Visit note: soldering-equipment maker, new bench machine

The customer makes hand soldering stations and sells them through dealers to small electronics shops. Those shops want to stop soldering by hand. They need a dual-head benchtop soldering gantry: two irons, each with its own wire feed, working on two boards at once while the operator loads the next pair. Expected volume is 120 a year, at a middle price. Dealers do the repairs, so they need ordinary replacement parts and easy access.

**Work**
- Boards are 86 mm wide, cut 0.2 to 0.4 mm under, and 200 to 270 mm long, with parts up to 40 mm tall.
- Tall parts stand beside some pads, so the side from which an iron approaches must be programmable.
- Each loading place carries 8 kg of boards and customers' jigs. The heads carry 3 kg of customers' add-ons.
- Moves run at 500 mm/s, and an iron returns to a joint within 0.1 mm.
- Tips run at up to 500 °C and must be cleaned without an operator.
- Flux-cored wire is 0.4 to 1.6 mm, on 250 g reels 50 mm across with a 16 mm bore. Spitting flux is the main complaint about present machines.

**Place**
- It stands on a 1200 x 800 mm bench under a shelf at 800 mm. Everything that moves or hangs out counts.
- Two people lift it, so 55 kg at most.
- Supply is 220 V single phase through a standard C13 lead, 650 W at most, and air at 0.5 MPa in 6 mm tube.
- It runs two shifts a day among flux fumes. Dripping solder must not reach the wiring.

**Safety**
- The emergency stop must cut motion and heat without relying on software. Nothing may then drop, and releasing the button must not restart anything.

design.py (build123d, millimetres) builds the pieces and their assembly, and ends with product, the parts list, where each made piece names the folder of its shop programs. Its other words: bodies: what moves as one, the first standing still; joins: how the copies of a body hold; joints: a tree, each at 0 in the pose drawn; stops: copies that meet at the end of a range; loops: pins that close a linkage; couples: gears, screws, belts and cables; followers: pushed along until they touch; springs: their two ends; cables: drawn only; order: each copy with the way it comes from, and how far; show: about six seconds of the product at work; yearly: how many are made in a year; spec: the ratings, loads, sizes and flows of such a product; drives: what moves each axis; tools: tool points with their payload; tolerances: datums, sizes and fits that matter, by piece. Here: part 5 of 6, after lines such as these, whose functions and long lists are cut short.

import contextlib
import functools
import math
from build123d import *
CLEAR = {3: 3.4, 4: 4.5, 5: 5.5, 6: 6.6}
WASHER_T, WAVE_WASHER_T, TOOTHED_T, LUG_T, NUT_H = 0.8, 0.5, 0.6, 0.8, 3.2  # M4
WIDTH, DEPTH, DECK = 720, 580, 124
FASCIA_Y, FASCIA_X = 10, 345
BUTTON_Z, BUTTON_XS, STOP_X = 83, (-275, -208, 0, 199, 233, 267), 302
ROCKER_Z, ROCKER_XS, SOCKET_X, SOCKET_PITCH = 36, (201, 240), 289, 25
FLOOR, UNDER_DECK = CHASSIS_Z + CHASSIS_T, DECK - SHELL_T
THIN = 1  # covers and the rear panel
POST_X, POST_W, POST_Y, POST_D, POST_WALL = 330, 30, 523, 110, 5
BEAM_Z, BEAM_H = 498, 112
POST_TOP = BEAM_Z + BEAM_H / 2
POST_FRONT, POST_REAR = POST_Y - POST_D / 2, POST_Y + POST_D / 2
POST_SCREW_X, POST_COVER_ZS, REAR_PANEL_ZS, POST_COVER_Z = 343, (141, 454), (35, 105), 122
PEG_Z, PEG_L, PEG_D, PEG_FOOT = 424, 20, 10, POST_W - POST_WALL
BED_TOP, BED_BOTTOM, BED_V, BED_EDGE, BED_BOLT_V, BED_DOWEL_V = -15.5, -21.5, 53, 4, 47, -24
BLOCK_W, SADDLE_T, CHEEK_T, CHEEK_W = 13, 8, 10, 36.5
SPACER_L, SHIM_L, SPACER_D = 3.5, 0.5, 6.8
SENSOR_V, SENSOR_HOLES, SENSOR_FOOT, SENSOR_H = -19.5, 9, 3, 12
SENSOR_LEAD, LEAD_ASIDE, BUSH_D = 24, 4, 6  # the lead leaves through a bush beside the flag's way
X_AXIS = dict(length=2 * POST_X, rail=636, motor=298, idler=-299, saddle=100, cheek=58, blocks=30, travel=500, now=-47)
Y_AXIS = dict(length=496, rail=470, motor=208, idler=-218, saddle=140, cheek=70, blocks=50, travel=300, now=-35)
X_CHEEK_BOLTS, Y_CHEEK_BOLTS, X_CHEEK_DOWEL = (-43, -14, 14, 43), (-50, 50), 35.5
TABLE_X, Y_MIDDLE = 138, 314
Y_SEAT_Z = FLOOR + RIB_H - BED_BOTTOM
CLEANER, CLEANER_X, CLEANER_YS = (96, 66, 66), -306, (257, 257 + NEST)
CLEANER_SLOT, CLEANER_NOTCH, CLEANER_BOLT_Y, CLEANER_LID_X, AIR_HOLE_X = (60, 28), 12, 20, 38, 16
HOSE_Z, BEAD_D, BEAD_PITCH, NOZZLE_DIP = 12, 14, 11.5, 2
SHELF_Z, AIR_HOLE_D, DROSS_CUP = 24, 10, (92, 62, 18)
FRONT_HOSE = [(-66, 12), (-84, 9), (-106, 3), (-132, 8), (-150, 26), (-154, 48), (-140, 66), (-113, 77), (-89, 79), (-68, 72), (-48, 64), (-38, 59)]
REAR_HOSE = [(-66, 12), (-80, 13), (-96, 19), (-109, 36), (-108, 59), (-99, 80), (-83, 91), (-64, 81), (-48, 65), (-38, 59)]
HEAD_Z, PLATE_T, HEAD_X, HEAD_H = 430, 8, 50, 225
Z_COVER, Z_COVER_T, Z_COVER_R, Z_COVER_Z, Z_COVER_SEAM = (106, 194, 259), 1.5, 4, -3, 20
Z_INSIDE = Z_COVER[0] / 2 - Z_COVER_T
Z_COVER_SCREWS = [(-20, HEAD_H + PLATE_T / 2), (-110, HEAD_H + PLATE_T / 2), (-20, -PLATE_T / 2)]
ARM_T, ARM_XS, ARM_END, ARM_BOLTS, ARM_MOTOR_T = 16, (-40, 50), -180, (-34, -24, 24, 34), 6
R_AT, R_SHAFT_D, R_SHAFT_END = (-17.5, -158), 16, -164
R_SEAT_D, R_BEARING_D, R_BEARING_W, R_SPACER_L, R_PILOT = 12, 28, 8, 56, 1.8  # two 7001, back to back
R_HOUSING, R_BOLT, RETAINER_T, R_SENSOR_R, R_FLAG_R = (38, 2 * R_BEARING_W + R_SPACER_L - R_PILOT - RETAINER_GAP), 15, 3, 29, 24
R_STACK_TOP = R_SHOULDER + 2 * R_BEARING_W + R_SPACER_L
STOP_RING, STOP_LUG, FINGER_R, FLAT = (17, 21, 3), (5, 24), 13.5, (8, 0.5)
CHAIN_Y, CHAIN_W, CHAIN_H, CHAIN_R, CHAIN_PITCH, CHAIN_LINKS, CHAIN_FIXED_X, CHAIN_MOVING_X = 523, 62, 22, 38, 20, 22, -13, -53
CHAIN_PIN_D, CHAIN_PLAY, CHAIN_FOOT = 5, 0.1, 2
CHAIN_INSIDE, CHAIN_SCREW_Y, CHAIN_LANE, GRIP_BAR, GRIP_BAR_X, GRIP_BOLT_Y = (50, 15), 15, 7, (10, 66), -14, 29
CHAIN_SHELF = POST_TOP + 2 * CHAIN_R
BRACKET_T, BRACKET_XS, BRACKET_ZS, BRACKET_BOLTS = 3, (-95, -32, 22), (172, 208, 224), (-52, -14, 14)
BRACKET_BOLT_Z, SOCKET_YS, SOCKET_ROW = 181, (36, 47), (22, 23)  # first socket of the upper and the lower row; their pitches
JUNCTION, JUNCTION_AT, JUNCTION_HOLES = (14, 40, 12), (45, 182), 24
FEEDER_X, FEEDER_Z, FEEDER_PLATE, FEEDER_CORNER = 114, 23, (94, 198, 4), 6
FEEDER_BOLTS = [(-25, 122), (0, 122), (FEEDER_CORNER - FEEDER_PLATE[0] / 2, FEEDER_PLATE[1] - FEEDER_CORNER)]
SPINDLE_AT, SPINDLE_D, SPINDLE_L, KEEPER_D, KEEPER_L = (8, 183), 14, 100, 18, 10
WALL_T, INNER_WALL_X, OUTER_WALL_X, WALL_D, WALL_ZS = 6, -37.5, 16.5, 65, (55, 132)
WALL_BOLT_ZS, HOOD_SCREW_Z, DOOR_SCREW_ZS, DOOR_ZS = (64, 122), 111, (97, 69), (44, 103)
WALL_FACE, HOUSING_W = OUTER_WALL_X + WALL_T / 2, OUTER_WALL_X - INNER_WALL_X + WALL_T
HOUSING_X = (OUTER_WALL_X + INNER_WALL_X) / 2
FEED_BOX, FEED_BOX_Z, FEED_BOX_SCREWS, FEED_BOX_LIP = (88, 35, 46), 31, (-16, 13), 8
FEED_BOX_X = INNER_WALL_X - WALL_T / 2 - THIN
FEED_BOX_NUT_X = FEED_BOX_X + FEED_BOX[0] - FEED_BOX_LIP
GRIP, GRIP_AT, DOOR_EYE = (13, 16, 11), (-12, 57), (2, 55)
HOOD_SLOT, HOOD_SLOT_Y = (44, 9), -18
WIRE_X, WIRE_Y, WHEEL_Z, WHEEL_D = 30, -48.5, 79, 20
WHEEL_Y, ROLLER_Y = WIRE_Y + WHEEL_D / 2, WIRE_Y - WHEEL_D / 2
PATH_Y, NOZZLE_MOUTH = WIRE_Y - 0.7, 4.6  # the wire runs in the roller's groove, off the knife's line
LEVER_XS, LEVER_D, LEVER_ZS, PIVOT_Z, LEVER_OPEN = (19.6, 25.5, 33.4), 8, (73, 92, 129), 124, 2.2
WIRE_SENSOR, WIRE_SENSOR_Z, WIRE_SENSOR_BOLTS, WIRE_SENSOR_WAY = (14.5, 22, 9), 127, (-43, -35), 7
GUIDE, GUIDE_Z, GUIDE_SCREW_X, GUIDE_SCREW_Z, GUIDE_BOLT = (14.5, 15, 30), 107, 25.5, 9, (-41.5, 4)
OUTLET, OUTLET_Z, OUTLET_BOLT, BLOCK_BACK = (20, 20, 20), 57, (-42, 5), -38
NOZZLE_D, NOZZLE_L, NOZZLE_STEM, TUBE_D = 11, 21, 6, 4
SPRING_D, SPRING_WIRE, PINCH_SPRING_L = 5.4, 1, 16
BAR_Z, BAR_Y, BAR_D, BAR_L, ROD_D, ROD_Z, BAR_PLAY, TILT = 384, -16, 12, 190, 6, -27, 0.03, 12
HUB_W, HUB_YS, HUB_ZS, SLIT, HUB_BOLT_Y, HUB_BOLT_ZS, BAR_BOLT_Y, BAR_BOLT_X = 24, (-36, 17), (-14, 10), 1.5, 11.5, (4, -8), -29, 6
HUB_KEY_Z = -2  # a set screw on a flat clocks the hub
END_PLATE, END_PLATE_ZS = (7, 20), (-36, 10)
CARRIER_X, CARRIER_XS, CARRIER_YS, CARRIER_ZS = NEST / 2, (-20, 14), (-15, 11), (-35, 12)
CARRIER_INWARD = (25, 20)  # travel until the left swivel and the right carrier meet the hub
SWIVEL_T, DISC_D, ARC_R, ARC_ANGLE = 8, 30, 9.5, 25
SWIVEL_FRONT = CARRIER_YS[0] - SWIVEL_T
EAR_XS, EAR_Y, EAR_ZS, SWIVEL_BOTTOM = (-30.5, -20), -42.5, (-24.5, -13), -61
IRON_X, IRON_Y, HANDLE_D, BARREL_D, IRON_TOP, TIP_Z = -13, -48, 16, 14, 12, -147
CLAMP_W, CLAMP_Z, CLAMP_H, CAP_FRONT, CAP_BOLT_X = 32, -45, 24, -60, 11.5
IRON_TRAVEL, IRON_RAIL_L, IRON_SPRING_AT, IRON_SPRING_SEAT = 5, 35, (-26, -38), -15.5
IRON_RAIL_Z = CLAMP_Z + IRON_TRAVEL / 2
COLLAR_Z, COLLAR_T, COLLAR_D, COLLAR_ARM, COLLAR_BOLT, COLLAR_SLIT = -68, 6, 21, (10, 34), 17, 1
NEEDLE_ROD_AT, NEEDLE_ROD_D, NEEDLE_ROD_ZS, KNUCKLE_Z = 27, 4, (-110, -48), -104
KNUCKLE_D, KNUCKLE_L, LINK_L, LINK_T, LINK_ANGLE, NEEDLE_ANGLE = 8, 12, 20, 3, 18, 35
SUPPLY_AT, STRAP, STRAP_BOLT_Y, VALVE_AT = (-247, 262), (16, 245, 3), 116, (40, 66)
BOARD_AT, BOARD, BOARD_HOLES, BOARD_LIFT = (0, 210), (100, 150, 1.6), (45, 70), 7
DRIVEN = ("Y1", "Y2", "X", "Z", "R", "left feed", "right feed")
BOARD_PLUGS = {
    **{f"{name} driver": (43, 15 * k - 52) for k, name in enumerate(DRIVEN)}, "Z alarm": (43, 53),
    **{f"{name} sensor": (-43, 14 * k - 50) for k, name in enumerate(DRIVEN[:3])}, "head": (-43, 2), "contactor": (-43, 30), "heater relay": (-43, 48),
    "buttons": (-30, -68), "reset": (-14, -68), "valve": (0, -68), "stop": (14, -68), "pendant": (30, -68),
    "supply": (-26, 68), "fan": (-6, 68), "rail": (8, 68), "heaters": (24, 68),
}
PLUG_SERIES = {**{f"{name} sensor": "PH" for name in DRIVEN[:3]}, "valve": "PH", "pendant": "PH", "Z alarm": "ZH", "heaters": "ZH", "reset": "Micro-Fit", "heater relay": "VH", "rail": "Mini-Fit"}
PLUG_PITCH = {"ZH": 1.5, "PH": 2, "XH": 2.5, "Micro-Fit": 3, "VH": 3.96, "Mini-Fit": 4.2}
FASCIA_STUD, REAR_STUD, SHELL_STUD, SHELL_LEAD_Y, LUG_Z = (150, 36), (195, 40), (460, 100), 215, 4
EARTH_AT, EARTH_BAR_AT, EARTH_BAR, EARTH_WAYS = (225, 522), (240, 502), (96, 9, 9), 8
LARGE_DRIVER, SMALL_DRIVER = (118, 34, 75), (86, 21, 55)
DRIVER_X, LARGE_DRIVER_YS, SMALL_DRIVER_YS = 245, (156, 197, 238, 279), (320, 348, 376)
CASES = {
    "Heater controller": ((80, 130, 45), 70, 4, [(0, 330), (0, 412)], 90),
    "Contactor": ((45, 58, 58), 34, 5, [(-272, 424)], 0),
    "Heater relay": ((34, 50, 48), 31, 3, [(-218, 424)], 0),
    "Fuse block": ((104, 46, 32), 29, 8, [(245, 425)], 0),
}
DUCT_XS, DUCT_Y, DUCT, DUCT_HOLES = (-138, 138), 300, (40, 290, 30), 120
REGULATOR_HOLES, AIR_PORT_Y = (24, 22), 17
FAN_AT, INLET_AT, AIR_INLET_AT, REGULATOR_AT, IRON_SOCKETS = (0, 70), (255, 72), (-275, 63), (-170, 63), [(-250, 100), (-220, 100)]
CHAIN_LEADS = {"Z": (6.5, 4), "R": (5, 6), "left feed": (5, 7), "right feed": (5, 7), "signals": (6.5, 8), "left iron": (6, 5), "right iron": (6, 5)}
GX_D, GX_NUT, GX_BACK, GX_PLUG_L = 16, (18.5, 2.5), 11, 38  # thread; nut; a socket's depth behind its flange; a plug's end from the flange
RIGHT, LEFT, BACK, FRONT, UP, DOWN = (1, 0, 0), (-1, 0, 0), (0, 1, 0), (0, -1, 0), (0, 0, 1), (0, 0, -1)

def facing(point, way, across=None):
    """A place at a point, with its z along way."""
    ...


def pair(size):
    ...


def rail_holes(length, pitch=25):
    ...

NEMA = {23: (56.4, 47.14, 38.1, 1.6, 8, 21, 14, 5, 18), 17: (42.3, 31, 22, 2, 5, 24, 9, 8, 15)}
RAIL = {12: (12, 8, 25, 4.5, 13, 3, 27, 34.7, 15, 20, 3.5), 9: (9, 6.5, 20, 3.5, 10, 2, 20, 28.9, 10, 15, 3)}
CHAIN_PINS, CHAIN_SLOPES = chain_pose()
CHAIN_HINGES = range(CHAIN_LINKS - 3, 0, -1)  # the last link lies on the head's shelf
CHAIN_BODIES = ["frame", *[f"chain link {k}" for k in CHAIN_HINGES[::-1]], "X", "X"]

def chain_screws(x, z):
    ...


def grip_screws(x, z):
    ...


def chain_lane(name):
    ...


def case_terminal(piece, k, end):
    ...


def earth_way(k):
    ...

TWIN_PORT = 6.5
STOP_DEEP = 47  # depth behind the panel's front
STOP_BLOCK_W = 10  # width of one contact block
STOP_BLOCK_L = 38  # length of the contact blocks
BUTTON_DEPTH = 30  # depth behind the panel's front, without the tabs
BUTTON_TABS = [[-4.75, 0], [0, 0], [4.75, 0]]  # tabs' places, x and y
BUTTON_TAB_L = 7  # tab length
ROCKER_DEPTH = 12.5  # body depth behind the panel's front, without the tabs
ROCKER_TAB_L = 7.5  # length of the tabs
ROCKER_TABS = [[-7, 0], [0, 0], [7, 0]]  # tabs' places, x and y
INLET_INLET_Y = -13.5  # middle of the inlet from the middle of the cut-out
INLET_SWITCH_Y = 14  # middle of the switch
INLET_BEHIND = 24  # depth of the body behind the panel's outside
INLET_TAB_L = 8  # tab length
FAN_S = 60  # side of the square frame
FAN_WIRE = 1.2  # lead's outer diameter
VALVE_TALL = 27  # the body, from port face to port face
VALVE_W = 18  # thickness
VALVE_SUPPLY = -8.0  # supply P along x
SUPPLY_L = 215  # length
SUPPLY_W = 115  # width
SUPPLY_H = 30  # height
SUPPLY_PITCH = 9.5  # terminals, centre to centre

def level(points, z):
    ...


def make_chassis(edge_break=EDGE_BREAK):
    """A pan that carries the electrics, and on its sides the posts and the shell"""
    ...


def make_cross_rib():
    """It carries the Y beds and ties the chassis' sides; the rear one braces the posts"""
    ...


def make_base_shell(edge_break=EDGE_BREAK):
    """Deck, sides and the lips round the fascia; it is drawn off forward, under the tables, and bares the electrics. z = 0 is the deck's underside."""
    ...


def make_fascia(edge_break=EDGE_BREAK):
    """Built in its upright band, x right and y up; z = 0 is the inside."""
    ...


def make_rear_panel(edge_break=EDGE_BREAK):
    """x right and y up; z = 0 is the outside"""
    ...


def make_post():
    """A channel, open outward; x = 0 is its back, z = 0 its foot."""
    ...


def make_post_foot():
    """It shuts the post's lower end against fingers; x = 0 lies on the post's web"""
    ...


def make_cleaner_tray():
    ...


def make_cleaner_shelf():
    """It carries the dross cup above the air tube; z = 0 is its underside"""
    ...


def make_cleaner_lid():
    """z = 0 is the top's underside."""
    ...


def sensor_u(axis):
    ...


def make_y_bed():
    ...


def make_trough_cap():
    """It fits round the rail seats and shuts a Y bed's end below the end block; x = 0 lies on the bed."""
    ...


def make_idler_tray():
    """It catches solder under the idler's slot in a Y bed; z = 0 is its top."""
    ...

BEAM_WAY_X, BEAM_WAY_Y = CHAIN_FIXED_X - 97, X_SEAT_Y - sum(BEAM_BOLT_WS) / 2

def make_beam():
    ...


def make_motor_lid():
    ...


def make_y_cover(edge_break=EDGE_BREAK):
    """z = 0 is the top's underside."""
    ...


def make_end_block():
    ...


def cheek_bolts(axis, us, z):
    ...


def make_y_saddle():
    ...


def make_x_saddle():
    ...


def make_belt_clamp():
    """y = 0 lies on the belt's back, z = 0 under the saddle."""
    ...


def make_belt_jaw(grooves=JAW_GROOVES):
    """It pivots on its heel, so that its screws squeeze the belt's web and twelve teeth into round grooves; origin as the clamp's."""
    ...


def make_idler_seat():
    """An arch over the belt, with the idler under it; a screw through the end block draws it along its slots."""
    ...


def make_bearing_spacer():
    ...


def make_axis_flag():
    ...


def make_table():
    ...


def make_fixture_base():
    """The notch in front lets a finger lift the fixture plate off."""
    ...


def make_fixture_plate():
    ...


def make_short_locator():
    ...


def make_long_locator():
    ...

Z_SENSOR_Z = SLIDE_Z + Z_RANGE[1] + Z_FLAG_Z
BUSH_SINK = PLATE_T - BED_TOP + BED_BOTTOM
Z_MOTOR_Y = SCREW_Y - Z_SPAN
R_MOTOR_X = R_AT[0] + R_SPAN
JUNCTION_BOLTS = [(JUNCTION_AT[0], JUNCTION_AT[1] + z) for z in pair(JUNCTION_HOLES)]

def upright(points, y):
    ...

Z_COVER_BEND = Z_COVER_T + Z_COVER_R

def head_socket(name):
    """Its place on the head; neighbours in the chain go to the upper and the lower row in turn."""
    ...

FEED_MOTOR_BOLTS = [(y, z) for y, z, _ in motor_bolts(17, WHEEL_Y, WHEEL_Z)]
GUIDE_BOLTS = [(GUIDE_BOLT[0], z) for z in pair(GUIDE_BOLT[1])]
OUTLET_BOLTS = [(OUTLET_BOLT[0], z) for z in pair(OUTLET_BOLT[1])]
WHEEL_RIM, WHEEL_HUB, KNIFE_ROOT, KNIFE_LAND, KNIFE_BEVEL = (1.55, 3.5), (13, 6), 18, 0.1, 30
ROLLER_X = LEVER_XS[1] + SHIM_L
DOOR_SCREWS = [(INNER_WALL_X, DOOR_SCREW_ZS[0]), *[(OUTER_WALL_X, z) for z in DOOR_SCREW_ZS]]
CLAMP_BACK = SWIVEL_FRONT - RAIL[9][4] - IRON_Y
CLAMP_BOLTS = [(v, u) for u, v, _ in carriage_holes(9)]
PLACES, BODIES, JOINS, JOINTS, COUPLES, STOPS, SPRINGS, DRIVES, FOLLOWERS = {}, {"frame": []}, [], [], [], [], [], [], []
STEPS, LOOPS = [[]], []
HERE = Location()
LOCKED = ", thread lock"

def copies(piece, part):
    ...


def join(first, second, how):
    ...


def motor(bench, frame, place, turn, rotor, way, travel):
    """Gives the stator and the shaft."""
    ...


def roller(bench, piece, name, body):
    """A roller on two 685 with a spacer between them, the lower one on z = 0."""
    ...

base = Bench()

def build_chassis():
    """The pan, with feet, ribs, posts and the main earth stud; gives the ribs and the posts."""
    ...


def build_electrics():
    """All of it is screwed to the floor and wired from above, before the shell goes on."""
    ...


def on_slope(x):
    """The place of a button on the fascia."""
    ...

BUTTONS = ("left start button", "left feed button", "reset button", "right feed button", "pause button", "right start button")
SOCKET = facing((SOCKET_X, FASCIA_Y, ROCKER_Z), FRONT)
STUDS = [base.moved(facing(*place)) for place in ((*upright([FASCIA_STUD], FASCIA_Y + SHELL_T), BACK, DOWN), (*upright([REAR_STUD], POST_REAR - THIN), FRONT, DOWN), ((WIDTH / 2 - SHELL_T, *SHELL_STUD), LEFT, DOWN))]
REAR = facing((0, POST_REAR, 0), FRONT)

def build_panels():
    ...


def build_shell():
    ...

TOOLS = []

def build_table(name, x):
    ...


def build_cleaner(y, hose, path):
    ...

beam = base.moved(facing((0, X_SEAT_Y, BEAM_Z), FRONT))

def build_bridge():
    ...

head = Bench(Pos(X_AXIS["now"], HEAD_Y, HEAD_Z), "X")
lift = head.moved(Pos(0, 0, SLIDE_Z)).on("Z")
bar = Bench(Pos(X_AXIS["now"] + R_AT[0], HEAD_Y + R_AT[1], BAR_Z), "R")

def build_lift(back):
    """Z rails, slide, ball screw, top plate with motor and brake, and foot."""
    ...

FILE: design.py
def build_feeder(side, hand):
    """side is 1 on the right and -1 on the left; out is the way outboard."""
    feeder = head.moved(Pos(side * FEEDER_X, -FEEDER_PLATE[2], FEEDER_Z))
    out, back = (side, 0, 0), FEEDER_PLATE[2]
    at = lambda x, y, z: (side * x, y, z)
    about_z, about_y = Rot(0, 0, 90 - 90 * side), Rot(0, 90 - 90 * side, 0)
    feed, lever, pinch = f"{hand} feed", f"{hand} pinch lever", f"{hand} pinch roller"
    with feeder.group(f"{hand} feeder", FRONT, 30):
        feeder.put("Feeder plate", Pos(0, back / 2) * about_z * Pos(0, -back / 2))
        feeder.put("Sensor grommet", facing(at(WIRE_X, 0, WIRE_SENSOR_Z), BACK), FRONT, 10)
        feeder.put("Feeder wall", Pos(at(INNER_WALL_X, 0, 0)), FRONT)
        feeder.screw("Cap", 3, 10, BACK, [at(INNER_WALL_X, back, z) for z in WALL_BOLT_ZS])
        with feeder.group(f"{hand} box", FRONT, 70):
            pan = feeder.put("Feeder box", facing(at(FEED_BOX_X + FEED_BOX[0] / 2, -FEED_BOX[1], FEED_BOX_Z), BACK, out))
            join(feeder.put("Clinch nut", facing(at(FEED_BOX_NUT_X, -THIN, FEED_BOX_Z), FRONT), FRONT, 10), pan, "press")
        feeder.screw("Button", 3, 8, BACK, [at(FEED_BOX_NUT_X, back, FEED_BOX_Z)])
        feeder.screw("Button", 3, 6, (-side, 0, 0), [at(FEED_BOX_X, FEED_BOX_SCREWS[0], FEED_BOX_Z + z) for z in pair(FEED_BOX_SCREWS[1])])
        with feeder.group(f"{hand} wheel plate", FRONT, 70):
            feeder.put(f"{hand.title()} wheel plate", Pos(at(OUTER_WALL_X, 0, 0)))
            axle = facing(at(WALL_FACE - WALL_T, WHEEL_Y, WHEEL_Z), out, (0, 0, -side))
            stator, shaft = motor(feeder, "42x40", axle, 0, feed, (-side, 0, 0), 30)
            feeder.screw("Cap", 3, 6, out, [at(WALL_FACE - 3.5, y, z) for y, z in FEED_MOTOR_BOLTS], LOCKED)
            turning = feeder.moved(axle * Pos(0, 0, WIRE_X - WALL_FACE + WALL_T)).on(feed)
            wheel = turning.put("Piercing wheel")
            turning.screw("Set", 3, 4, BACK, [(0, 6, WHEEL_RIM[1] + 2.5)], LOCKED)
            guide = feeder.put("Wire guide", Pos(at(WALL_FACE, 0, GUIDE_Z)) * about_y, out)
            feeder.screw("Cap", 3, 20, out, [at(WALL_FACE + GUIDE[0], y, GUIDE_Z + z) for y, z in GUIDE_BOLTS])
            feeder.put("Wire outlet", Pos(at(WALL_FACE, 0, OUTLET_Z)) * about_y, out)
            feeder.screw("Cap", 3, 25, out, [at(WALL_FACE + OUTLET[0], y, OUTLET_Z + z) for y, z in OUTLET_BOLTS])
            feeder.put("Tube nozzle", Pos(at(WIRE_X, PATH_Y, OUTLET_Z - OUTLET[2] / 2)), DOWN)
            feeder.screw("Set", 3, 6, FRONT, [at(WIRE_X, PATH_Y - NOZZLE_STEM / 2 - 6, OUTLET_Z)])
            feeder.put("Wire sensor", Pos(at(WALL_FACE, 0, WIRE_SENSOR_Z)) * about_y, out)
            feeder.screw("Cap", 3, 20, out, [at(WALL_FACE + WIRE_SENSOR[0], y, WIRE_SENSOR_Z) for y in WIRE_SENSOR_BOLTS])
            swinging = feeder.on(lever)
            with swinging.group(lever, FRONT, 30):
                lever_copy = swinging.put(f"{hand.title()} pinch lever", Pos(0, ROLLER_Y, PIVOT_Z))
                stud = swinging.moved(facing(at(ROLLER_X, ROLLER_Y, WHEEL_Z), out))
                stud.put("Shim", Pos(0, 0, -SHIM_L))
                other = roller(stud, "Pinch roller", pinch, pinch)
                stud.put("Shim", Pos(0, 0, 10 + SPACER_L))
                stud.screw("Button", 5, 20, UP, [(0, 0, 10 + SPACER_L + SHIM_L)], LOCKED)
            feeder.put("Shoulder screw" + LOCKED, facing(at(WALL_FACE + 14, ROLLER_Y, PIVOT_Z), out), out, 25)
            front, low, high = ROLLER_Y - LEVER_D / 2, GUIDE_Z - GUIDE_SCREW_Z, GUIDE_Z + GUIDE_SCREW_Z
            gap = (PIVOT_Z - high + 2.75) * math.tan(math.radians(LEVER_OPEN))
            stop = feeder.screw("Cap", 3, 30, FRONT, [at(GUIDE_SCREW_X, front - gap, high)])[0]
            spring = feeder.put("Pinch spring", facing(at(GUIDE_SCREW_X, front, low), FRONT), FRONT)
            feeder.screw("Cap", 3, 45, FRONT, [at(GUIDE_SCREW_X, front - PINCH_SPRING_L, low)])
            feeder.nut("M3", BACK, [at(GUIDE_SCREW_X, BLOCK_BACK, z) for z in (low, high)])
        feeder.screw("Cap", 3, 10, BACK, [at(OUTER_WALL_X, back, z) for z in WALL_BOLT_ZS])
        feeder.put("Feeder hood", Pos(at(HOUSING_X, 0, WALL_ZS[1])))
        feeder.put("Hood grommet", Pos(at(HOUSING_X, HOOD_SLOT_Y, WALL_ZS[1])), UP, 10)
        feeder.screw("Button", 3, 5, FRONT, [at(x, -WALL_D - THIN, HOOD_SCREW_Z) for x in (INNER_WALL_X, OUTER_WALL_X)])
        with feeder.group(f"{hand} door", FRONT, 30):
            feeder.put("Feeder door", Pos(0, -WALL_D - THIN / 2) * about_z)
            feeder.put("Door grip", facing(at(GRIP_AT[0], -WALL_D - THIN, GRIP_AT[1]), FRONT), FRONT)
            feeder.screw("Button", 3, 8, BACK, [at(GRIP_AT[0], -WALL_D, GRIP_AT[1])])
        feeder.screw("Button", 3, 5, FRONT, [at(x, -WALL_D - THIN, z) for x, z in DOOR_SCREWS])
    feeder.screw("Cap", 4, 12, BACK, [at(x, back + PLATE_T, z) for x, z in FEEDER_BOLTS])
    peg = feeder.moved(facing(at(SPINDLE_AT[0], 0, SPINDLE_AT[1]), FRONT))
    peg.screw("Cap", 5, 30, DOWN, [(0, 0, -back - PLATE_T)])
    peg.put("Spool keeper")
    peg.put("Spool spindle", Pos(0, 0, KEEPER_L))
    peg.put("Spool keeper", Pos(0, 0, KEEPER_L + SPINDLE_L))
    peg.screw("Cap", 5, 12, UP, [(0, 0, 2 * KEEPER_L + SPINDLE_L - 5.5)])
    feeder.joint(feed, "hinge", feed, at(WIRE_X, WHEEL_Y, WHEEL_Z), RIGHT)
    feeder.joint(lever, "hinge", lever, at(WIRE_X, ROLLER_Y, PIVOT_Z), LEFT, range=[0, LEVER_OPEN])
    swinging.joint(pinch, "hinge", pinch, at(WIRE_X, ROLLER_Y, WHEEL_Z), RIGHT)
    STOPS.extend([{"joint": lever, "at": 0, "between": [other, wheel]}, {"joint": lever, "at": LEVER_OPEN, "between": [lever_copy, stop]}])
    SPRINGS.append({"copy": spring, "from": [lever, feeder.point(*at(GUIDE_SCREW_X, front, low))], "to": ["X", feeder.point(*at(GUIDE_SCREW_X, front - PINCH_SPRING_L, low))]})
    COUPLES.append({"follows": pinch, "drive": feed, "between": [other, wheel], "friction": True})  # at work the wire lies between the two and turns the roller
    DRIVES.append({"joint": feed, "by": [stator, shaft], "rated": 0.2, "peak": 0.42, "speed": 300})


def build_chain():
    """The links snap together, and roll on the beam; each bends one way only, as far as the chain's radius."""
    with base.group("drag chain", BACK, 80):
        for piece, body, pin, slope in zip(["Fixed chain end", *["Chain link"] * (CHAIN_LINKS - 2), "Moving chain end"], CHAIN_BODIES, CHAIN_PINS, CHAIN_SLOPES):
            STEPS[-1].append({"put": [base.on(body).copy(piece, Pos(pin) * Rot(0, -slope, 0))], "in_place": "opened"})
    for bench, x, z in ((base, CHAIN_FIXED_X, POST_TOP), (base.on("X"), CHAIN_MOVING_X, CHAIN_SHELF)):
        bench.screw("Button", 3, 5, UP, chain_screws(x, z + CHAIN_FOOT))
        bench.put("Strain relief", Pos(x + GRIP_BAR_X, CHAIN_Y, z), BACK, 80)
        bench.screw("Button", 3, 25, UP, grip_screws(x, z + CHAIN_H))
    most = 2 * math.degrees(math.asin(CHAIN_PITCH / 2 / CHAIN_R))
    for k in CHAIN_HINGES:
        bent = CHAIN_SLOPES[k + 1] - CHAIN_SLOPES[k]
        base.on(CHAIN_BODIES[k + 1]).joint(CHAIN_BODIES[k], "hinge", CHAIN_BODIES[k], CHAIN_PINS[k + 1], BACK, range=[round(-bent - 0.05, 2), round(most - bent + 0.05, 2)], limp=True)
    LOOPS.append({"between": CHAIN_BODIES[:2], "at": base.point(*CHAIN_PINS[1]), "axis": list(BACK)})


def build_head():
    with head.group("head", FRONT, 40):
        plate = head.put("Head plate")
        join(head.put("Lead bush", facing((LEAD_ASIDE, BUSH_SINK, Z_SENSOR_Z - SENSOR_LEAD), FRONT), FRONT), plate, "snap")
        build_lift(plate)
        build_feeder(-1, "left")
        build_feeder(1, "right")
    head.screw("Cap", 4, 30, BACK, [(u, PLATE_T + CHEEK_W - BLOCK_W, BEAM_Z - HEAD_Z + v) for u, v, _ in cheek_bolts(X_AXIS, X_CHEEK_BOLTS, 0)])
    head.put("Junction box", facing((JUNCTION_AT[0], PLATE_T, JUNCTION_AT[1]), BACK), BACK)
    head.screw("Cap", 3, 8, BACK, upright(JUNCTION_BOLTS, PLATE_T + 3))
    with head.group("chain bracket", BACK, 110):
        head.put("Chain bracket", facing((0, PLATE_T, 0), BACK, LEFT))
        head.sockets([facing(head_socket(name), LEFT, UP) for name in CHAIN_LEADS], BRACKET_T)
    head.screw("Cap", 4, 10, BACK, [(x, PLATE_T + BRACKET_T, BRACKET_BOLT_Z) for x in BRACKET_BOLTS], LOCKED)
    build_chain()
    head.put_all("GX plug", [facing(head_socket(name), LEFT, UP) for name in CHAIN_LEADS], LEFT, 15)
    cover = head.moved(facing((0, -Z_COVER[1], Z_COVER_Z), BACK, LEFT))
    with cover.group("Z cover", DOWN, 200):
        join(cover.put("Z cover"), cover.put("Z cover side", facing((Z_INSIDE, 0, Z_COVER_BEND), RIGHT, BACK), RIGHT), "weld")
    for way in (LEFT, RIGHT):
        head.screw("Button", 3, 6, way, [(way[0] * Z_COVER[0] / 2, y, z) for y, z in Z_COVER_SCREWS])


tilted = bar.moved(Pos(0, BAR_Y) * Rot(TILT, 0, 0))
ALONG_X = facing((-BAR_L / 2, 0, 0), RIGHT)
NEEDLES, HANDS = {}, {-1: "left", 1: "right"}


def build_iron(side, hand):
    """An iron on its swivel and sprung slide, with the needle that brings the wire to its tip; the needle's link lies inboard."""
    carrier, name = tilted.moved(Pos(side * CARRIER_X, 0)).on(f"{hand} swivel"), f"{hand} iron"
    swivel = carrier.put("Iron swivel", HERE, FRONT)
    holder = carrier.on(f"{hand} carrier")
    holder.put("Wave washer", facing((0, SWIVEL_FRONT, 0), FRONT), FRONT)
    washer = holder.put("Washer", facing((ARC_R, SWIVEL_FRONT, 0), FRONT), FRONT)
    _, arc_screw = holder.screw("Cap", 4, 16, FRONT, [(0, SWIVEL_FRONT - WAVE_WASHER_T, 0), (ARC_R, SWIVEL_FRONT - WASHER_T, 0)])
    carrier.put("Iron rail", facing((IRON_X, SWIVEL_FRONT, IRON_RAIL_Z), FRONT, UP), DOWN, 40)
    carrier.screw("Cap", 3, 8, FRONT, [(IRON_X, SWIVEL_FRONT - RAIL[9][1] + RAIL[9][3], IRON_RAIL_Z + z) for z in rail_holes(IRON_RAIL_L, RAIL[9][2])])
    spring = carrier.put("Iron spring", Pos(*IRON_SPRING_AT, CLAMP_Z + CLAMP_H / 2), DOWN)
    sliding = carrier.on(name)
    iron = sliding.moved(Pos(IRON_X, IRON_Y))
    with sliding.group(f"{name} slide", DOWN, 40):
        sliding.put("Carriage 9", facing((IRON_X, SWIVEL_FRONT, CLAMP_Z), FRONT, UP))
        clamp = iron.put("Iron clamp", Pos(0, 0, CLAMP_Z), FRONT)
        iron.screw("Cap", 3, 6, FRONT, [(i, CLAMP_BACK - 3.5, CLAMP_Z + k) for i, k in CLAMP_BOLTS])
    stop = sliding.screw("Cap", 3, 25, UP, [(*IRON_SPRING_AT, EAR_ZS[1])], LOCKED)[0]
    handle = iron.put("Iron", HERE, FRONT)
    cap = iron.put("Clamp cap", Pos(0, 0, CLAMP_Z), FRONT)
    iron.screw("Cap", 3, 16, FRONT, [(i, CAP_FRONT - IRON_Y + 3.3, CLAMP_Z) for i in pair(CAP_BOLT_X)])
    collar = iron.put("Needle collar", Pos(0, 0, COLLAR_Z), DOWN, 60)
    post = iron.put("Needle rod", Pos(0, -NEEDLE_ROD_AT, NEEDLE_ROD_ZS[0]), DOWN)
    iron.screw("Cap", 3, 10, RIGHT, [(COLLAR_ARM[0] / 2, -COLLAR_BOLT, COLLAR_Z + COLLAR_T / 2)])
    JOINS.extend([[handle, clamp, "clamp"], [handle, cap, "clamp"], [collar, handle, "clamp"], [post, collar, "clamp"]])
    tip = iron.put("Iron tip", HERE, DOWN)
    iron.put("Tip nut", HERE, DOWN, 50)
    upper = Pos(0, -NEEDLE_ROD_AT, KNUCKLE_Z)
    lower = upper * Rot(-LINK_ANGLE, 0, 0) * Pos(0, 0, -LINK_L) * Rot(LINK_ANGLE - NEEDLE_ANGLE - 90, 0, 0)
    with iron.group(f"{hand} needle", DOWN, 30):
        iron.put("Needle link", upper * Rot(-LINK_ANGLE, 0, 0) * facing((-side * KNUCKLE_L / 2, 0, -LINK_L / 2), (-side, 0, 0), UP))
        for place in (upper, lower):
            knuckle = iron.moved(place)
            knuckle.put("Knuckle", facing((0, 0, 0), RIGHT), (side, 0, 0))
            knuckle.screw("Cap", 3, 6, (-side, 0, 0), [(-side * (KNUCKLE_L / 2 + LINK_T), 0, 0)])
    NEEDLES[hand] = iron.moved(lower)
    NEEDLES[hand].put("Needle", HERE, DOWN, 45)
    for place in (upper, lower):
        iron.moved(place).screw("Cap", 3, 5, (side, 0, 0), [(side * (NEEDLE_ROD_D / 2 + 5), 0, 0)])
    swing = round(ARC_ANGLE + math.degrees((CLEAR[4] - 4) / 2 / ARC_R), 1)
    holder.joint(f"{hand} swivel", "hinge", f"{hand} swivel", (0, CARRIER_YS[0], 0), BACK, range=list(pair(swing)), holds_by=[washer, swivel])
    STOPS.extend({"joint": f"{hand} swivel", "at": end, "between": [swivel, arc_screw]} for end in pair(swing))
    carrier.joint(name, "slide", name, (IRON_X, SWIVEL_FRONT, CLAMP_Z), UP, range=[0, IRON_TRAVEL])
    STOPS.extend([{"joint": name, "at": 0, "between": [stop, swivel]}, {"joint": name, "at": IRON_TRAVEL, "between": [clamp, swivel]}])
    SPRINGS.append({"copy": spring, "from": [name, carrier.point(*IRON_SPRING_AT, CLAMP_Z + CLAMP_H / 2)], "to": [carrier.body, carrier.point(*IRON_SPRING_AT, IRON_SPRING_SEAT)]})
    return swivel


def build_crossbar():
    with bar.group("crossbar", DOWN, 45):
        hub = bar.put("Hub")
        crossbar = tilted.put("Crossbar", ALONG_X, RIGHT, 120)
        join(crossbar, hub, "clamp")
        bar.screw("Cap", 4, 20, UP, [(x, BAR_BOLT_Y, HUB_ZS[1] - 4) for x in pair(BAR_BOLT_X)])
        carriers, locks, ends = {}, {}, {}
        for side, hand in HANDS.items():
            carriers[side] = tilted.on(f"{hand} carrier").put("Iron carrier", Pos(side * CARRIER_X, 0), (side, 0, 0), 70)
            locks[side] = tilted.on(f"{hand} carrier").screw("Set", 4, 6, UP, [(side * CARRIER_X, 0, (BAR_D - BAR_PLAY) / 2 + 6)])[0]
        tilted.put("Guide rod", Pos(0, 0, ROD_Z) * ALONG_X, RIGHT, 170)
        for side in (-1, 1):
            x = side * (BAR_L - END_PLATE[0]) / 2
            ends[side] = tilted.put("End plate", Pos(x, 0), (side, 0, 0))
            tilted.screw("Set", 4, 4, FRONT, [(x, (BAR_PLAY - BAR_D) / 2 - 4, 0)])
            tilted.screw("Set", 4, 6, FRONT, [(x, (BAR_PLAY - ROD_D) / 2 - 6, ROD_Z)])
    bar.screw("Set", 4, 6, LEFT, [(FLAT[1] - R_SEAT_D / 2 - 6, 0, HUB_KEY_Z)], LOCKED)
    bar.screw("Cap", 4, 20, RIGHT, [(HUB_W / 2 - 4, HUB_BOLT_Y, z) for z in HUB_BOLT_ZS])
    join(hub, "R shaft-1", "clamp")
    for side, hand in HANDS.items():
        swivel = build_iron(side, hand)
        outward, inward = side * (BAR_L / 2 - END_PLATE[0] - CARRIER_X) - CARRIER_XS[side > 0], -side * CARRIER_INWARD[side > 0]
        tilted.joint(f"{hand} carrier", "slide", f"{hand} carrier", (side * CARRIER_X, 0, 0), RIGHT, range=sorted((outward, inward)), holds_by=[locks[side], crossbar])
        STOPS.extend([{"joint": f"{hand} carrier", "at": outward, "between": [carriers[side], ends[side]]}, {"joint": f"{hand} carrier", "at": inward, "between": [carriers[side] if side > 0 else swivel, hub]}])
    TOOLS.append({"on": hub, "at": tilted.point(IRON_X, IRON_Y, TIP_Z), "payload_kg": 3})  # midway between the tips


PEG = (WIDTH / 2, POST_Y, PEG_Z)


def build_finish():
    """Post covers, the irons' plugs and the teach pendant."""
    base.moved(REAR).put_all("GX plug", [facing(p, DOWN) for p in level(IRON_SOCKETS, 0)], DOWN, 15)
    base.put("Left post cover", facing((-WIDTH / 2, POST_Y, POST_COVER_Z), RIGHT), LEFT, 40)
    base.screw("Set", 5, 12, LEFT, [(POST_X, POST_Y, PEG_Z)], LOCKED)
    peg = base.put("Pendant peg", facing(PEG, RIGHT), RIGHT)
    base.put("Right post cover", facing((WIDTH / 2, POST_Y, POST_COVER_Z), LEFT, FRONT), RIGHT, 60)
    for way, y in ((FRONT, POST_FRONT), (BACK, POST_REAR)):
        base.screw("Button", 3, 6, way, [(x, y, z) for x in pair(POST_SCREW_X) for z in POST_COVER_ZS])
    pendant = [base.copy(piece, Pos(PEG)) for piece in ("Pendant case", "Pendant face")]
    STEPS[-1].append({"put": pendant, "path": [[0, 0, 3], [30, 0, 0]]})
    join(pendant[0], peg, "rests")
    socket = base.moved(SOCKET)
    socket.put("Pendant plug", HERE, UP, 15)
    socket.put_all("Thumb screw", [Pos(x, 0, 20) for x in pair(SOCKET_PITCH / 2)], UP, 25)


RIBS, POSTS = build_chassis()
build_electrics()
build_panels()
build_table("Y1", -TABLE_X)
build_table("Y2", TABLE_X)
build_bridge()
build_head()
build_crossbar()
build_shell()

build_cleaner(CLEANER_YS[0], "Front hose", FRONT_HOSE)
build_cleaner(CLEANER_YS[1], "Rear hose", REAR_HOSE)
build_finish()


# ======== Cables and tubes: a word in a route names the body of the points after it ========

CABLES = []
GREY, RUBBER, AIR = "grey plastic", "black rubber", "#3a78c8 plastic"
LIVE, NEUTRAL, EARTH, PLUS, STOP_LINE = "brown plastic", "blue plastic", "#8aa82a plastic", "red plastic", "yellow plastic"


def stations(route):
    body, found = "frame", []
    for entry in route:
        if isinstance(entry, str):
            body = entry
        else:
            found.append((body, Vector(*entry[:3]), entry[3] if len(entry) > 3 else 0))
    return found


def mark(body, point, way):
    return [body, [round(c, 2) for c in point], [round(c, 3) for c in way.normalized()]]


def laid(d, *route):
    """Straight runs with bends of three diameters, or of a corner's fourth number."""
    corners = stations(route)
    marks = [mark(corners[0][0], corners[0][1], corners[1][1] - corners[0][1])]
    for k in range(1, len(corners) - 1):
        (_, a, _), (body, b, radius), (_, c, _) = corners[k - 1 : k + 2]
        share = [0.95 if end else 0.495 for end in (k == 1, k == len(corners) - 2)]
        reach = min((radius or 3.2 * d) * math.tan(math.radians((b - a).get_angle(c - b)) / 2), share[0] * (b - a).length, share[1] * (c - b).length)
        marks += [mark(body, b - (b - a).normalized() * reach, b - a), mark(body, b + (c - b).normalized() * reach, c - b)]
    return [*marks, mark(corners[-1][0], corners[-1][1], corners[-1][1] - corners[-2][1])]


def hanging(start, end, *route):
    """A smooth curve through its points, with the directions of both ends."""
    points = stations(route)
    ways = [(b[1] - a[1]).normalized() + (c[1] - b[1]).normalized() for a, b, c in zip(points, points[1:], points[2:])]
    return [mark(body, point, Vector(way)) for (body, point, _), way in zip(points, [start, *ways, end])]


def cable(d, finish, *parts):
    marks = [m for part in parts for m in part]
    CABLES.append({"d": d, "finish": finish, "through": [m for m, before in zip(marks, [None, *marks]) if not before or math.dist(m[1], before[1]) > 1]})


def wire(d, finish, *route):
    cable(d, finish, laid(d, *route))


def hop(a, b, z, *between):
    """Up from one terminal, across at a height and down to the other."""
    return [a, *level([a, *between, b], z), b]


def onto(terminal, z):
    return [(*terminal[:2], z), terminal]


def board_plug(name, along=0):
    return BOARD_AT[0] + BOARD_PLUGS[name][0] + along, BOARD_AT[1] + BOARD_PLUGS[name][1], FLOOR + BOARD_LIFT + BOARD[2]


def driver_plug(name, use):
    """The signals enter one plug from the left; the supply enters the other from above, and the motor's lead leaves it to the right."""
    k = DRIVEN.index(name)
    length, thick, high = LARGE_DRIVER if k < len(LARGE_DRIVER_YS) else SMALL_DRIVER
    x, sunk = {"signals": (4 - 0.4 * length, 4), "supply": (0.15 * length, 0), "motor": (0.4 * length - 4, 4)}[use]
    return DRIVER_X + x, (LARGE_DRIVER_YS + SMALL_DRIVER_YS)[k] - thick / 4, FLOOR + high - sunk


def terminal(piece, k, end, copy=0):
    *_, places, turn = CASES[piece]
    return tuple(base.moved(Pos(*places[copy], FLOOR) * Rot(0, 0, turn)).point(*case_terminal(piece, k, end)))


def from_supply(k, y, *then):
    """From the right: L, N, earth, three 0 V and three 24 V."""
    x, z = SUPPLY_AT[0] + SUPPLY_W / 2 - 3 - (k + 0.5) * SUPPLY_PITCH, FLOOR + STRAP[2] + SUPPLY_H - 10.5
    return [(x, SUPPLY_AT[1] + SUPPLY_L / 2 - 5, z), (x, y, z), *[(x, y, high) for high in then]]


def rocker_tab(k, tab, y):
    """The tabs are the live in, the live out and the lamp's neutral."""
    x = ROCKER_XS[k] + ROCKER_TABS[tab][0]
    return [(x, FASCIA_Y + ROCKER_DEPTH + ROCKER_TAB_L, ROCKER_Z), (x, y, ROCKER_Z)]


def sensor_lead(bench, axis):
    return [bench.point(sensor_u(axis) + u, SENSOR_V - LEAD_ASIDE, w) for u, w in ((3.5, BED_TOP + 10), (SENSOR_LEAD, BED_TOP + 10), (SENSOR_LEAD, BED_BOTTOM - 14))]


def wire_mains():
    """Single cores of 1 mm2, in the ducts"""
    (left, right), tabs = DUCT_XS, POST_REAR - INLET_BEHIND - INLET_TAB_L
    for k, (finish, tab) in enumerate(((LIVE, 0), (NEUTRAL, 2))):
        x, z = INLET_AT[0] + 8 * k - 4, INLET_AT[1] - INLET_SWITCH_Y - 3.5
        wire(2.5, finish, (x, tabs, z), (x, 479 - 3 * k, z + 3), (right + 12 + 3 * k, 479 - 3 * k, z + 3), (right + 12 + 3 * k, 440, 46), (right + 12 + 3 * k, 90 + 3 * k, 46), *rocker_tab(1, tab, 64)[::-1])
        wire(2.5, finish, *rocker_tab(1, tab, 44 + 4 * k), *rocker_tab(0, tab, 44 + 4 * k)[::-1])
        wire(2.5, finish, *rocker_tab(0, k + 1, 60), (160, 98 + 3 * k, 46), (left - 3 * k, 98 + 3 * k, 46), (left - 3 * k, 378 + 3 * k, 46), *from_supply(k, 378 + 3 * k)[::-1])
        wire(2.5, finish, *hop(terminal("Heater relay", k, 1), terminal("Heater controller", 3 - k, 1, 1), 82 + 3 * k))
        wire(2.5, finish, *hop(terminal("Heater controller", 3 - k, 1, 1), terminal("Heater controller", 3 - k, 1), 98 + 3 * k))
    wire(2.5, LIVE, *rocker_tab(1, 1, 70), (160, 104, 46), (left + 3, 104, 46), (left + 3, 360, 46), (left + 3, 392, 80), *onto(terminal("Heater relay", 0, -1), 80))
    wire(2.5, NEUTRAL, *from_supply(1, 381, 84), *onto(terminal("Heater relay", 1, -1), 84))


def wire_earth():
    """One conductor at each terminal"""
    (left, right), (x, y) = DUCT_XS, EARTH_AT
    way = lambda k, z: onto((EARTH_BAR_AT[0] + earth_way(k), EARTH_BAR_AT[1], FLOOR + EARTH_BAR[2] - 3), z)[::-1]
    front, rear, shell = [[stud.point(0, along, LUG_Z + z) for along, z in ((18, 2.5), (30, 2.5), (30, 24))] for stud in STUDS]
    inlet, first = (INLET_AT[0], POST_REAR - INLET_BEHIND - INLET_TAB_L, INLET_AT[1] - INLET_INLET_Y - 2), FLOOR + TOOTHED_T + 2.5
    second = first + LUG_T + TOOTHED_T + NUT_H
    wire(2.5, EARTH, inlet, (inlet[0], y + 6, inlet[2]), (inlet[0], y, first), (x + 18, y, first))
    wire(2.5, EARTH, *way(0, 52), (x - 30, y, 52), (x - 30, y, second), (x - 18, y, second))
    for k in range(2):
        start, end = way(1 + k, 54), terminal("Heater controller", 1, 1, k)
        wire(2.5, EARTH, *start, (start[0][0], 473 - 3 * k, 54), (-74 - 3 * k, 473 - 3 * k, 54), (-74 - 3 * k, end[1], 54), (-74 - 3 * k, end[1], 79), *onto(end, 79))
    wire(2.5, EARTH, *way(3, 54), (way(3, 0)[0][0], 467, 54), (left - 6, 467, 54), (left - 6, 430, 46), (left - 6, 384, 46), *from_supply(2, 384)[::-1])
    wire(2.5, EARTH, *way(4, 48), *rear[::-1])
    wire(2.5, EARTH, *way(5, 50), (way(5, 0)[0][0], 464, 50), (right, 464, 50), (right, 110, 50), *front[::-1])
    wire(2.5, EARTH, *way(6, 110), (314, 470, 110), (314, SHELL_LEAD_Y, SHELL_STUD[1]), (348, SHELL_LEAD_Y, SHELL_STUD[1]), *shell[1::-1])  # it lets the shell come 450 forward


def wire_drives():
    """24 V through the contactor to the fuses, and from each fuse to its driver; step and direction; the Y motors and sensors"""
    pole, fuse = functools.partial(terminal, "Contactor"), functools.partial(terminal, "Fuse block")
    wire(3.5, PLUS, *from_supply(8, 381, 98), *onto(pole(0, -1), 98))
    wire(3.5, PLUS, *hop(pole(0, 1), pole(1, -1), 94))
    wire(3.5, PLUS, *onto(pole(1, 1), 116)[::-1], (-262, 373, 116), (-205, 373, 82), (180, 373, 82), *onto(fuse(0, 1), 82))
    wire(3.5, RUBBER, *from_supply(4, 386, 77), (-190, 369, 77), (180, 369, 77), *onto(fuse(1, 1), 77))
    wire(4, PLUS, *from_supply(5.5, 383, 72), (-190, 290, 72), *onto(board_plug("supply"), 72))
    wire(3, PLUS, *hop(fuse(0, -1), board_plug("rail"), 74, (100, 285)))
    for k, name in enumerate(DRIVEN):
        large, plug, start = k < len(LARGE_DRIVER_YS), driver_plug(name, "signals"), board_plug(f"{name} driver")
        wire(5 if large else 4, PLUS, *hop(fuse(len(DRIVEN) - k, -1), driver_plug(name, "supply"), 116 if large else 94))
        wire(3, GREY, *onto(start, 64)[::-1], (165, plug[1], 78 if large else 70), plug)
    x, y, z = driver_plug("Z", "signals")
    wire(3, STOP_LINE, *onto(board_plug("Z alarm"), 68)[::-1], (165, y + 3, 78), (x, y + 3, z))
    for k, (name, x) in enumerate(zip(DRIVEN, pair(TABLE_X))):
        bed = base.moved(Pos(x, Y_MIDDLE, Y_SEAT_Z) * Rot(0, 0, 90))
        cap, lead = bed.point(Y_AXIS["motor"] - NEMA[23][0] / 2, 0, BED_BOTTOM - 49), sensor_lead(bed, Y_AXIS)
        wire(6.5, GREY, *from_driver(name, 318 - 7 * k, 461 + 7 * k, cap[2]), (x, 461 + 7 * k, cap[2]), cap)
        wire(3, RUBBER, *lead, *onto(board_plug(f"{name} sensor"), lead[-1][2]))


def from_driver(name, x, y, z):
    """Back along the chassis' right side, to a lane in front of the rear rib."""
    plug = driver_plug(name, "motor")
    return [plug, (x, *plug[1:]), (x, 400, z), (x, y, z)]


def wire_controls():
    """Stop circuit, buttons, pendant, heater bus, valve, fan and air"""
    stop = base.moved(on_slope(STOP_X))
    for k, x in enumerate(pair(STOP_BLOCK_W / 2)):
        plug = board_plug("stop", 5 * k - 2.5)
        wire(3, STOP_LINE, *[stop.point(x, STOP_BLOCK_L / 2 + y, 8 - STOP_DEEP) for y in (-6, 14)], (230, 96 + 4 * k, 72), (plug[0], 96 + 4 * k, 72), *onto(plug, 72))
    for k, end in enumerate((-1, 1)):
        plug = board_plug("contactor")
        wire(3.5, STOP_LINE, *onto((plug[0], plug[1] + 2.5 * end, plug[2]), 80)[::-1], (-205, 296 + 4 * k, 80), (-250, 385, 97 + 12 * k), *onto(terminal("Contactor", 3, end), 97 + 12 * k))
    wire(3, STOP_LINE, *onto(board_plug("heater relay"), 84)[::-1], (-200, 340, 84), *onto(terminal("Heater relay", 2, -1), 84))
    tab = lambda x, k, reach: [base.moved(on_slope(x)).point(BUTTON_TABS[k][0], 0, -BUTTON_DEPTH - BUTTON_TAB_L - z) for z in (0, reach)]
    reset = BUTTON_XS[BUTTONS.index("reset button")]
    others = [x for x in BUTTON_XS if x != reset]
    for k, lead in enumerate([*[tab(x, 2, 14 + 2.5 * k) for k, x in enumerate(others)], tab(others[-1], 0, 29)]):
        plug = board_plug("buttons", 2.5 * k - 6.25)
        wire(1.6, GREY, *lead, (plug[0], lead[1][1] + 8, 58), *onto(plug, 58))
    for a, b in zip(others, others[1:]):
        wire(1.6, RUBBER, *tab(a, 0, 9), *tab(b, 0, 9)[::-1])
    for k in (0, 2):
        plug = board_plug("reset", (k - 1) * PLUG_PITCH[PLUG_SERIES["reset"]] / 2)
        wire(1.6, STOP_LINE, *tab(reset, k, 16), (plug[0], 110, 62), *onto(plug, 62))
    plug = board_plug("pendant")
    wire(4, GREY, (SOCKET_X, FASCIA_Y + 14, ROCKER_Z), (SOCKET_X, 50, ROCKER_Z), (265, 108, 53), (plug[0], 108, 53), *onto(plug, 53))
    wire(3, GREY, *hop(board_plug("heaters"), terminal("Heater controller", 0, -1), 82))
    wire(3, GREY, *hop(terminal("Heater controller", 3, -1), terminal("Heater controller", 0, -1, 1), 90))
    coil = (VALVE_AT[0] - 68, VALVE_AT[1] - 27.5, FLOOR + VALVE_W / 2)
    wire(3, RUBBER, coil, (coil[0] - 20, *coil[1:]), (coil[0] - 20, 70, 44), (0, 112, 100), *onto(board_plug("valve"), 100))
    for x, finish in ((-0.7, PLUS), (0.7, RUBBER)):
        fan = (FAN_AT[0] + x, POST_REAR - THIN - 1.3, FAN_AT[1] - FAN_S / 2)
        wire(FAN_WIRE, finish, fan, (*fan[:2], 30), (fan[0], 530, 30), (fan[0], 510, 100), *onto(board_plug("fan", x), 100))
    x, z = AIR_INLET_AT
    port = (VALVE_AT[0] - VALVE_SUPPLY, VALVE_AT[1] + VALVE_TALL / 2 + 2, coil[2])
    wire(6, AIR, (REGULATOR_AT[0] - 16, POST_REAR + AIR_PORT_Y, z), (x + 8, POST_REAR + AIR_PORT_Y, z))
    wire(6, AIR, (x, POST_REAR - 4, z), (x, 545, z), (x - 12, 535, 108), (-301, 490, 108), (-301, 112, 108), (-301, 112, coil[2]), (port[0], 112, coil[2]), port)
    for k, y in enumerate(CLEANER_YS):
        port, hole = (VALVE_AT[0] + (2 * k - 1) * TWIN_PORT, VALVE_AT[1] - VALVE_TALL / 2 - 6, coil[2]), CLEANER_X + AIR_HOLE_X
        wire(6, AIR, port, (port[0], 16, coil[2]), (-40, 16, coil[2] + 7 * k), (-235, 30, coil[2] + 7 * k), (hole + 4 - 8 * k, 100, 70), (hole + 4 - 8 * k, 180, 70), (hole, y, 70), (hole, y, DECK + SHELF_Z - 2, 18), (hole - 47, y, DECK + HOSE_Z), (CLEANER_X - CLEANER[0] / 2 + 2, y, DECK + HOSE_Z))


# Lanes of the bundle that climbs the left post: across, and the row
TRUNK = {"X": (10.5, 0), "Z": (3.5, 0), "signals": (-3.5, 0), "X sensor": (-10.5, 0), "R": (7, 1), "left feed": (0, 1), "right feed": (-7, 1)}
TRUNK_Y, TRUNK_Z = 468, 66


def to_beam(name):
    """From a driver or the board, through the rear rib and up the left post."""
    across, row = TRUNK[name]
    x, y, z = CHAIN_LANE * row - POST_X - 21, TRUNK_Y + across, TRUNK_Z + CHAIN_LANE * row
    if name in DRIVEN:
        start = from_driver(name, 314 + across // 2, y, z)
    else:
        plug, lane = board_plug("head" if name == "signals" else name), across - 84
        start = [*onto(plug, z)[::-1], (lane, plug[1], z), (lane, y, z)]
    return [*start, (across - 280, y, z), (across - 280, POST_Y + across, z), (x, POST_Y + across, z), (x, 540 + across, BEAM_Z + 4 - CHAIN_LANE * row)]


def through_chain(name, *route):
    """A lead's route to the drag chain, its own lane through both strain reliefs and the links, and on to its socket on the head."""
    y, low, high = CHAIN_Y + chain_lane(name), POST_TOP + CHAIN_H / 2, CHAIN_SHELF + CHAIN_H / 2
    (x, at_y, at_z), d = head.point(*head_socket(name)), CHAIN_LEADS[name][0]
    links = [mark(body, (Vector(a) + Vector(b)) / 2 + (0, chain_lane(name), 0), Vector(b) - Vector(a)) for body, a, b in zip(CHAIN_BODIES, CHAIN_PINS, CHAIN_PINS[1:])]
    onward = laid(d, "X", (CHAIN_MOVING_X, y, high), (CHAIN_MOVING_X - 28, y, high), (x + GX_BACK + 10, at_y, at_z), (x + GX_BACK, at_y, at_z))
    return [*laid(d, *route, (CHAIN_FIXED_X - 32, y, low), (CHAIN_FIXED_X, y, low)), *links[1:-1:2], *onward]


def on_head(*points):
    return [(*head.point(*p[:3]), *p[3:]) for p in points]


def from_plug(name, y, z):
    """A turn from a plug on the head into a lane under the sockets."""
    x, at_y, at_z = head_socket(name)
    return on_head((x - GX_PLUG_L, at_y, at_z), (x - GX_PLUG_L - 23, at_y, at_z), (x - GX_PLUG_L - 23, y, z))


def rolling(x, top):
    """A loop inside the Z cover's front that takes up the slide's travel."""
    y, bottom = 6 - Z_COVER[1], 106 - x
    return [*on_head((-x, y, top), (-x, y, bottom, x)), "Z", *on_head((x, y, bottom, x))]


def wire_head():
    """Up the left post, through the beam and the drag chain to the sockets on the head, and from their plugs on"""
    over, front, bush = HEAD_H + 18, 6 - Z_COVER[1], Z_SENSOR_Z - SENSOR_LEAD
    wire(6.5, GREY, *to_beam("X"), (215, 550, BEAM_Z), (240, 569, BEAM_Z), (X_AXIS["motor"] - NEMA[23][0] / 2, 569, BEAM_Z))
    wire(3, RUBBER, *to_beam("X sensor"), (-260, 534, BEAM_Z + SENSOR_V - LEAD_ASIDE), *sensor_lead(beam, X_AXIS)[::-1])
    for k, name in enumerate(list(CHAIN_LEADS)[:5]):
        route, turn = to_beam(name), math.radians(72 * k - 110)
        way = BEAM_WAY_X + 6 * math.cos(turn), BEAM_WAY_Y + 6 * math.sin(turn)
        cable(CHAIN_LEADS[name][0], GREY, through_chain(name, *route, (*way, route[-1][2]), (*way, POST_TOP + 16)))
    wire(6.5, GREY, "X", *from_plug("Z", 20, 165), *on_head((-44, 20, 165), (-44, 20, over), (40, 20, over), (40, -50, over), (48, -53, 176), (48, Z_MOTOR_Y, 176), (NEMA[23][0] / 2, Z_MOTOR_Y, 176)))
    cap = (R_MOTOR_X + 12, R_AT[1] + 6)
    wire(5, GREY, "X", *from_plug("R", 27, 158), *on_head((-44, 27, 158), (-44, 27, over + 7)), *rolling(44, over + 7), *[lift.point(*p) for p in ((44, front, 80), (*cap, 80), (*cap, ARM_MOTOR_T + 48))])
    for side, hand in HANDS.items():
        y, z, cap = 27 + 3.5 * (1 + side), 165, (side * 91, -28, FEEDER_Z + WHEEL_Z + NEMA[17][0] / 2)
        wire(5, RUBBER, "X", *from_plug(f"{hand} feed", y, z), *on_head((side * 72, y, z), (side * 72, y, 232), (side * 80, -16, 232), (side * 88, -22, 180), (side * 88, -22, 145), cap))
    x, z = JUNCTION_AT
    outlet = lambda k, y: [(x, PLATE_T + JUNCTION[2], z + 8 * k), (x, y, z + 8 * k)]
    wire(6.5, GREY, "X", *from_plug("signals", 20, 151), *on_head((0, 20, 151), (x - JUNCTION[0] / 2, 15, z - 12)))
    for k, side in enumerate(HANDS):
        way = side * (FEEDER_X + WIRE_X), FEEDER_Z + WIRE_SENSOR_Z
        wire(3, RUBBER, "X", *on_head(*outlet(k - 2, 36), (x + side * 45, 14, way[1]), (way[0], 14, way[1]), (way[0], BLOCK_BACK - GUIDE[1] + WIRE_SENSOR[1] - FEEDER_PLATE[2], way[1])))
    wire(3, RUBBER, "X", *on_head(*outlet(0, 32), (LEAD_ASIDE, 32, bush), (LEAD_ASIDE, -10, bush), (LEAD_ASIDE, -10, Z_SENSOR_Z - 3.5)))
    wire(3, GREY, "X", *on_head(*outlet(1, 31), (x + 1, 31, over - 3), (x + 1, -20, over - 3), (42, -62, over - 3), (42, -62, 152), (22.5, Z_MOTOR_Y + 13, 152)))
    sensor = R_STACK_TOP + RETAINER_T + 12
    wire(3, RUBBER, "X", *on_head(*outlet(2, 36), (x, 36, over + 7), (-37, 36, over + 7)), *rolling(37, over + 7), *[lift.point(*p) for p in ((37, front, sensor), (37, R_AT[1], sensor), (R_AT[0] + R_SENSOR_R + 3.5, R_AT[1], sensor))])


def wire_irons():
    """The irons' leads hang behind the beam and come down beside the Z cover; the tubes lead the wire to the needles."""
    behind = [[(-244, 646, 130), (-227, 636, 237), (-211, 610, 325), (-207, 590, 440)], [(-214, 646, 130), (-196, 636, 214), (-206, 604, 315), (-213, 590, 440)]]
    turns = [k * math.pi / 2 for k in range(6)]
    coil = [mark("X", Vector(34 + 19 * math.sin(a), 442 - 1.6 * a, 663 + 19 * math.cos(a)), Vector(19 * math.cos(a), -1.6, -19 * math.sin(a))) for a in turns]
    beside = [[(-110, 420, 590), (-110, 405, 414, 36), (-86, 262, 416, 24)], [(16, 414, 590), (16, 408, 480, 40), (48, 330, 432, 40), (44, 262, 418, 30)]]
    tubes = [[(-190, 398, 442), (-182, 385, 405), (-189, 345, 370), "Z", (-211, 285, 327), (-259, 185, 291), "R", (-200, 152, 290), (-145, 170, 274)], [(98, 398, 438), (104, 370, 392), "Z", (119, 290, 350), (141, 190, 336), (91, 160, 329), "R", (25, 155, 305), (-18, 172, 276)]]
    rises = [[(-60, 34, 156), (-60, 34, 234), (-63, -14, 234), (-63, -18, 200)], [(-52, 41, 160), (-52, 41, 252), (20, 26, 252), (48, 10, 252)]]
    for k, (side, hand) in enumerate(HANDS.items()):
        name, (x, z) = f"{hand} iron", IRON_SOCKETS[k]
        d, start, lane = CHAIN_LEADS[name][0], terminal("Heater controller", 0, 1, k), (-243, -203)[k]
        wire(d, RUBBER, *onto(start, 88.5)[::-1], (lane, start[1], 88.5), (lane, 470, z), (x, 520, z), (x, POST_REAR - GX_BACK, z))
        top = (behind[k][-1][0], 585, 535)
        cable(d, RUBBER, hanging(BACK, UP, (x, POST_REAR + GX_PLUG_L, z), *behind[k], top), through_chain(name, top, (top[0], 585, POST_TOP + CHAIN_H / 2), (-95, 564 + 7 * k, POST_TOP + CHAIN_H / 2)))
        rise = laid(d, "X", *from_plug(name, *rises[k][0][1:]), *on_head(*rises[k]))
        fall = laid(d, "X", *beside[k], name, *[tilted.point(side * CARRIER_X + IRON_X, IRON_Y, IRON_TOP + z) for z in (30, 0)])
        cable(d, RUBBER, rise, coil if side > 0 else [], fall)
        nozzle = head.point(side * (FEEDER_X + WIRE_X), PATH_Y - FEEDER_PLATE[2], FEEDER_Z + OUTLET_Z - OUTLET[2] / 2 - NOZZLE_L)
        union = [NEEDLES[hand].point(0, 0, z) for z in (-24, -13)]
        cable(TUBE_D, "#dfeae6 plastic", hanging(DOWN, NEEDLES[hand].way(UP), "X", nozzle, *tubes[k], name, union[0]), laid(TUBE_D, name, *union))
    plug = base.moved(SOCKET).point(0, 0, 54)
    cable(6, "#d98a1e plastic", hanging(DOWN, FRONT, (PEG[0] + 10, POST_Y, PEG_Z - 228), (367, POST_Y, 110), (367, 515, 30), (358, 480, 4), (330, 300, 3), (326, 60, 3), (318, -48, 3)), laid(6, (318, -48, 3), (318, -70, 3), (SOCKET_X, -70, ROCKER_Z), plug))


wire_mains()
wire_earth()
wire_drives()
wire_controls()
wire_head()
wire_irons()

if __name__ == "__main__":
    assembly = Compound(children=[
        *copies("Chassis", make_chassis()),  # Chassis
        *copies("Cross rib", make_cross_rib()),  # Cross rib
        *copies("Post", make_post()),  # Post
        *copies("Post foot", make_post_foot()),  # Post foot
        *copies("Fascia", make_fascia()),  # Fascia
        *copies("Rear panel", make_rear_panel()),  # Rear panel
        *copies("Base shell", make_base_shell()),  # Base shell
        *copies("Y bed", make_y_bed()),  # Y bed
        *copies("Trough cap", make_trough_cap()),  # Trough cap
        *copies("Idler tray", make_idler_tray()),  # Idler tray
        *copies("Idler seat", make_idler_seat()),  # Idler seat
        *copies("Bearing spacer", make_bearing_spacer()),  # Bearing spacer
        *copies("Belt clamp", make_belt_clamp()),  # Belt clamp
        *copies("Belt jaw", make_belt_jaw()),  # Belt jaw
        *copies("Y saddle", make_y_saddle()),  # Y saddle
        *copies("Axis flag", make_axis_flag()),  # Axis flag
        *copies("End block", make_end_block()),  # End block
        *copies("Y cover", make_y_cover()),  # Y cover
        *copies("Table", make_table()),  # Table
        *copies("Fixture base", make_fixture_base()),  # Fixture base
        *copies("Fixture plate", make_fixture_plate()),  # Fixture plate
        *copies("Short locator", make_short_locator()),  # Short locator
        *copies("Long locator", make_long_locator()),  # Long locator
        *copies("Cleaner tray", make_cleaner_tray()),  # Cleaner tray
        *copies("Cleaner shelf", make_cleaner_shelf()),  # Cleaner shelf
        *copies("Cleaner lid", make_cleaner_lid()),  # Cleaner lid
        *copies("Beam", make_beam()),  # Beam
        *copies("X saddle", make_x_saddle()),  # X saddle
        *copies("Motor lid", make_motor_lid()),  # Motor lid
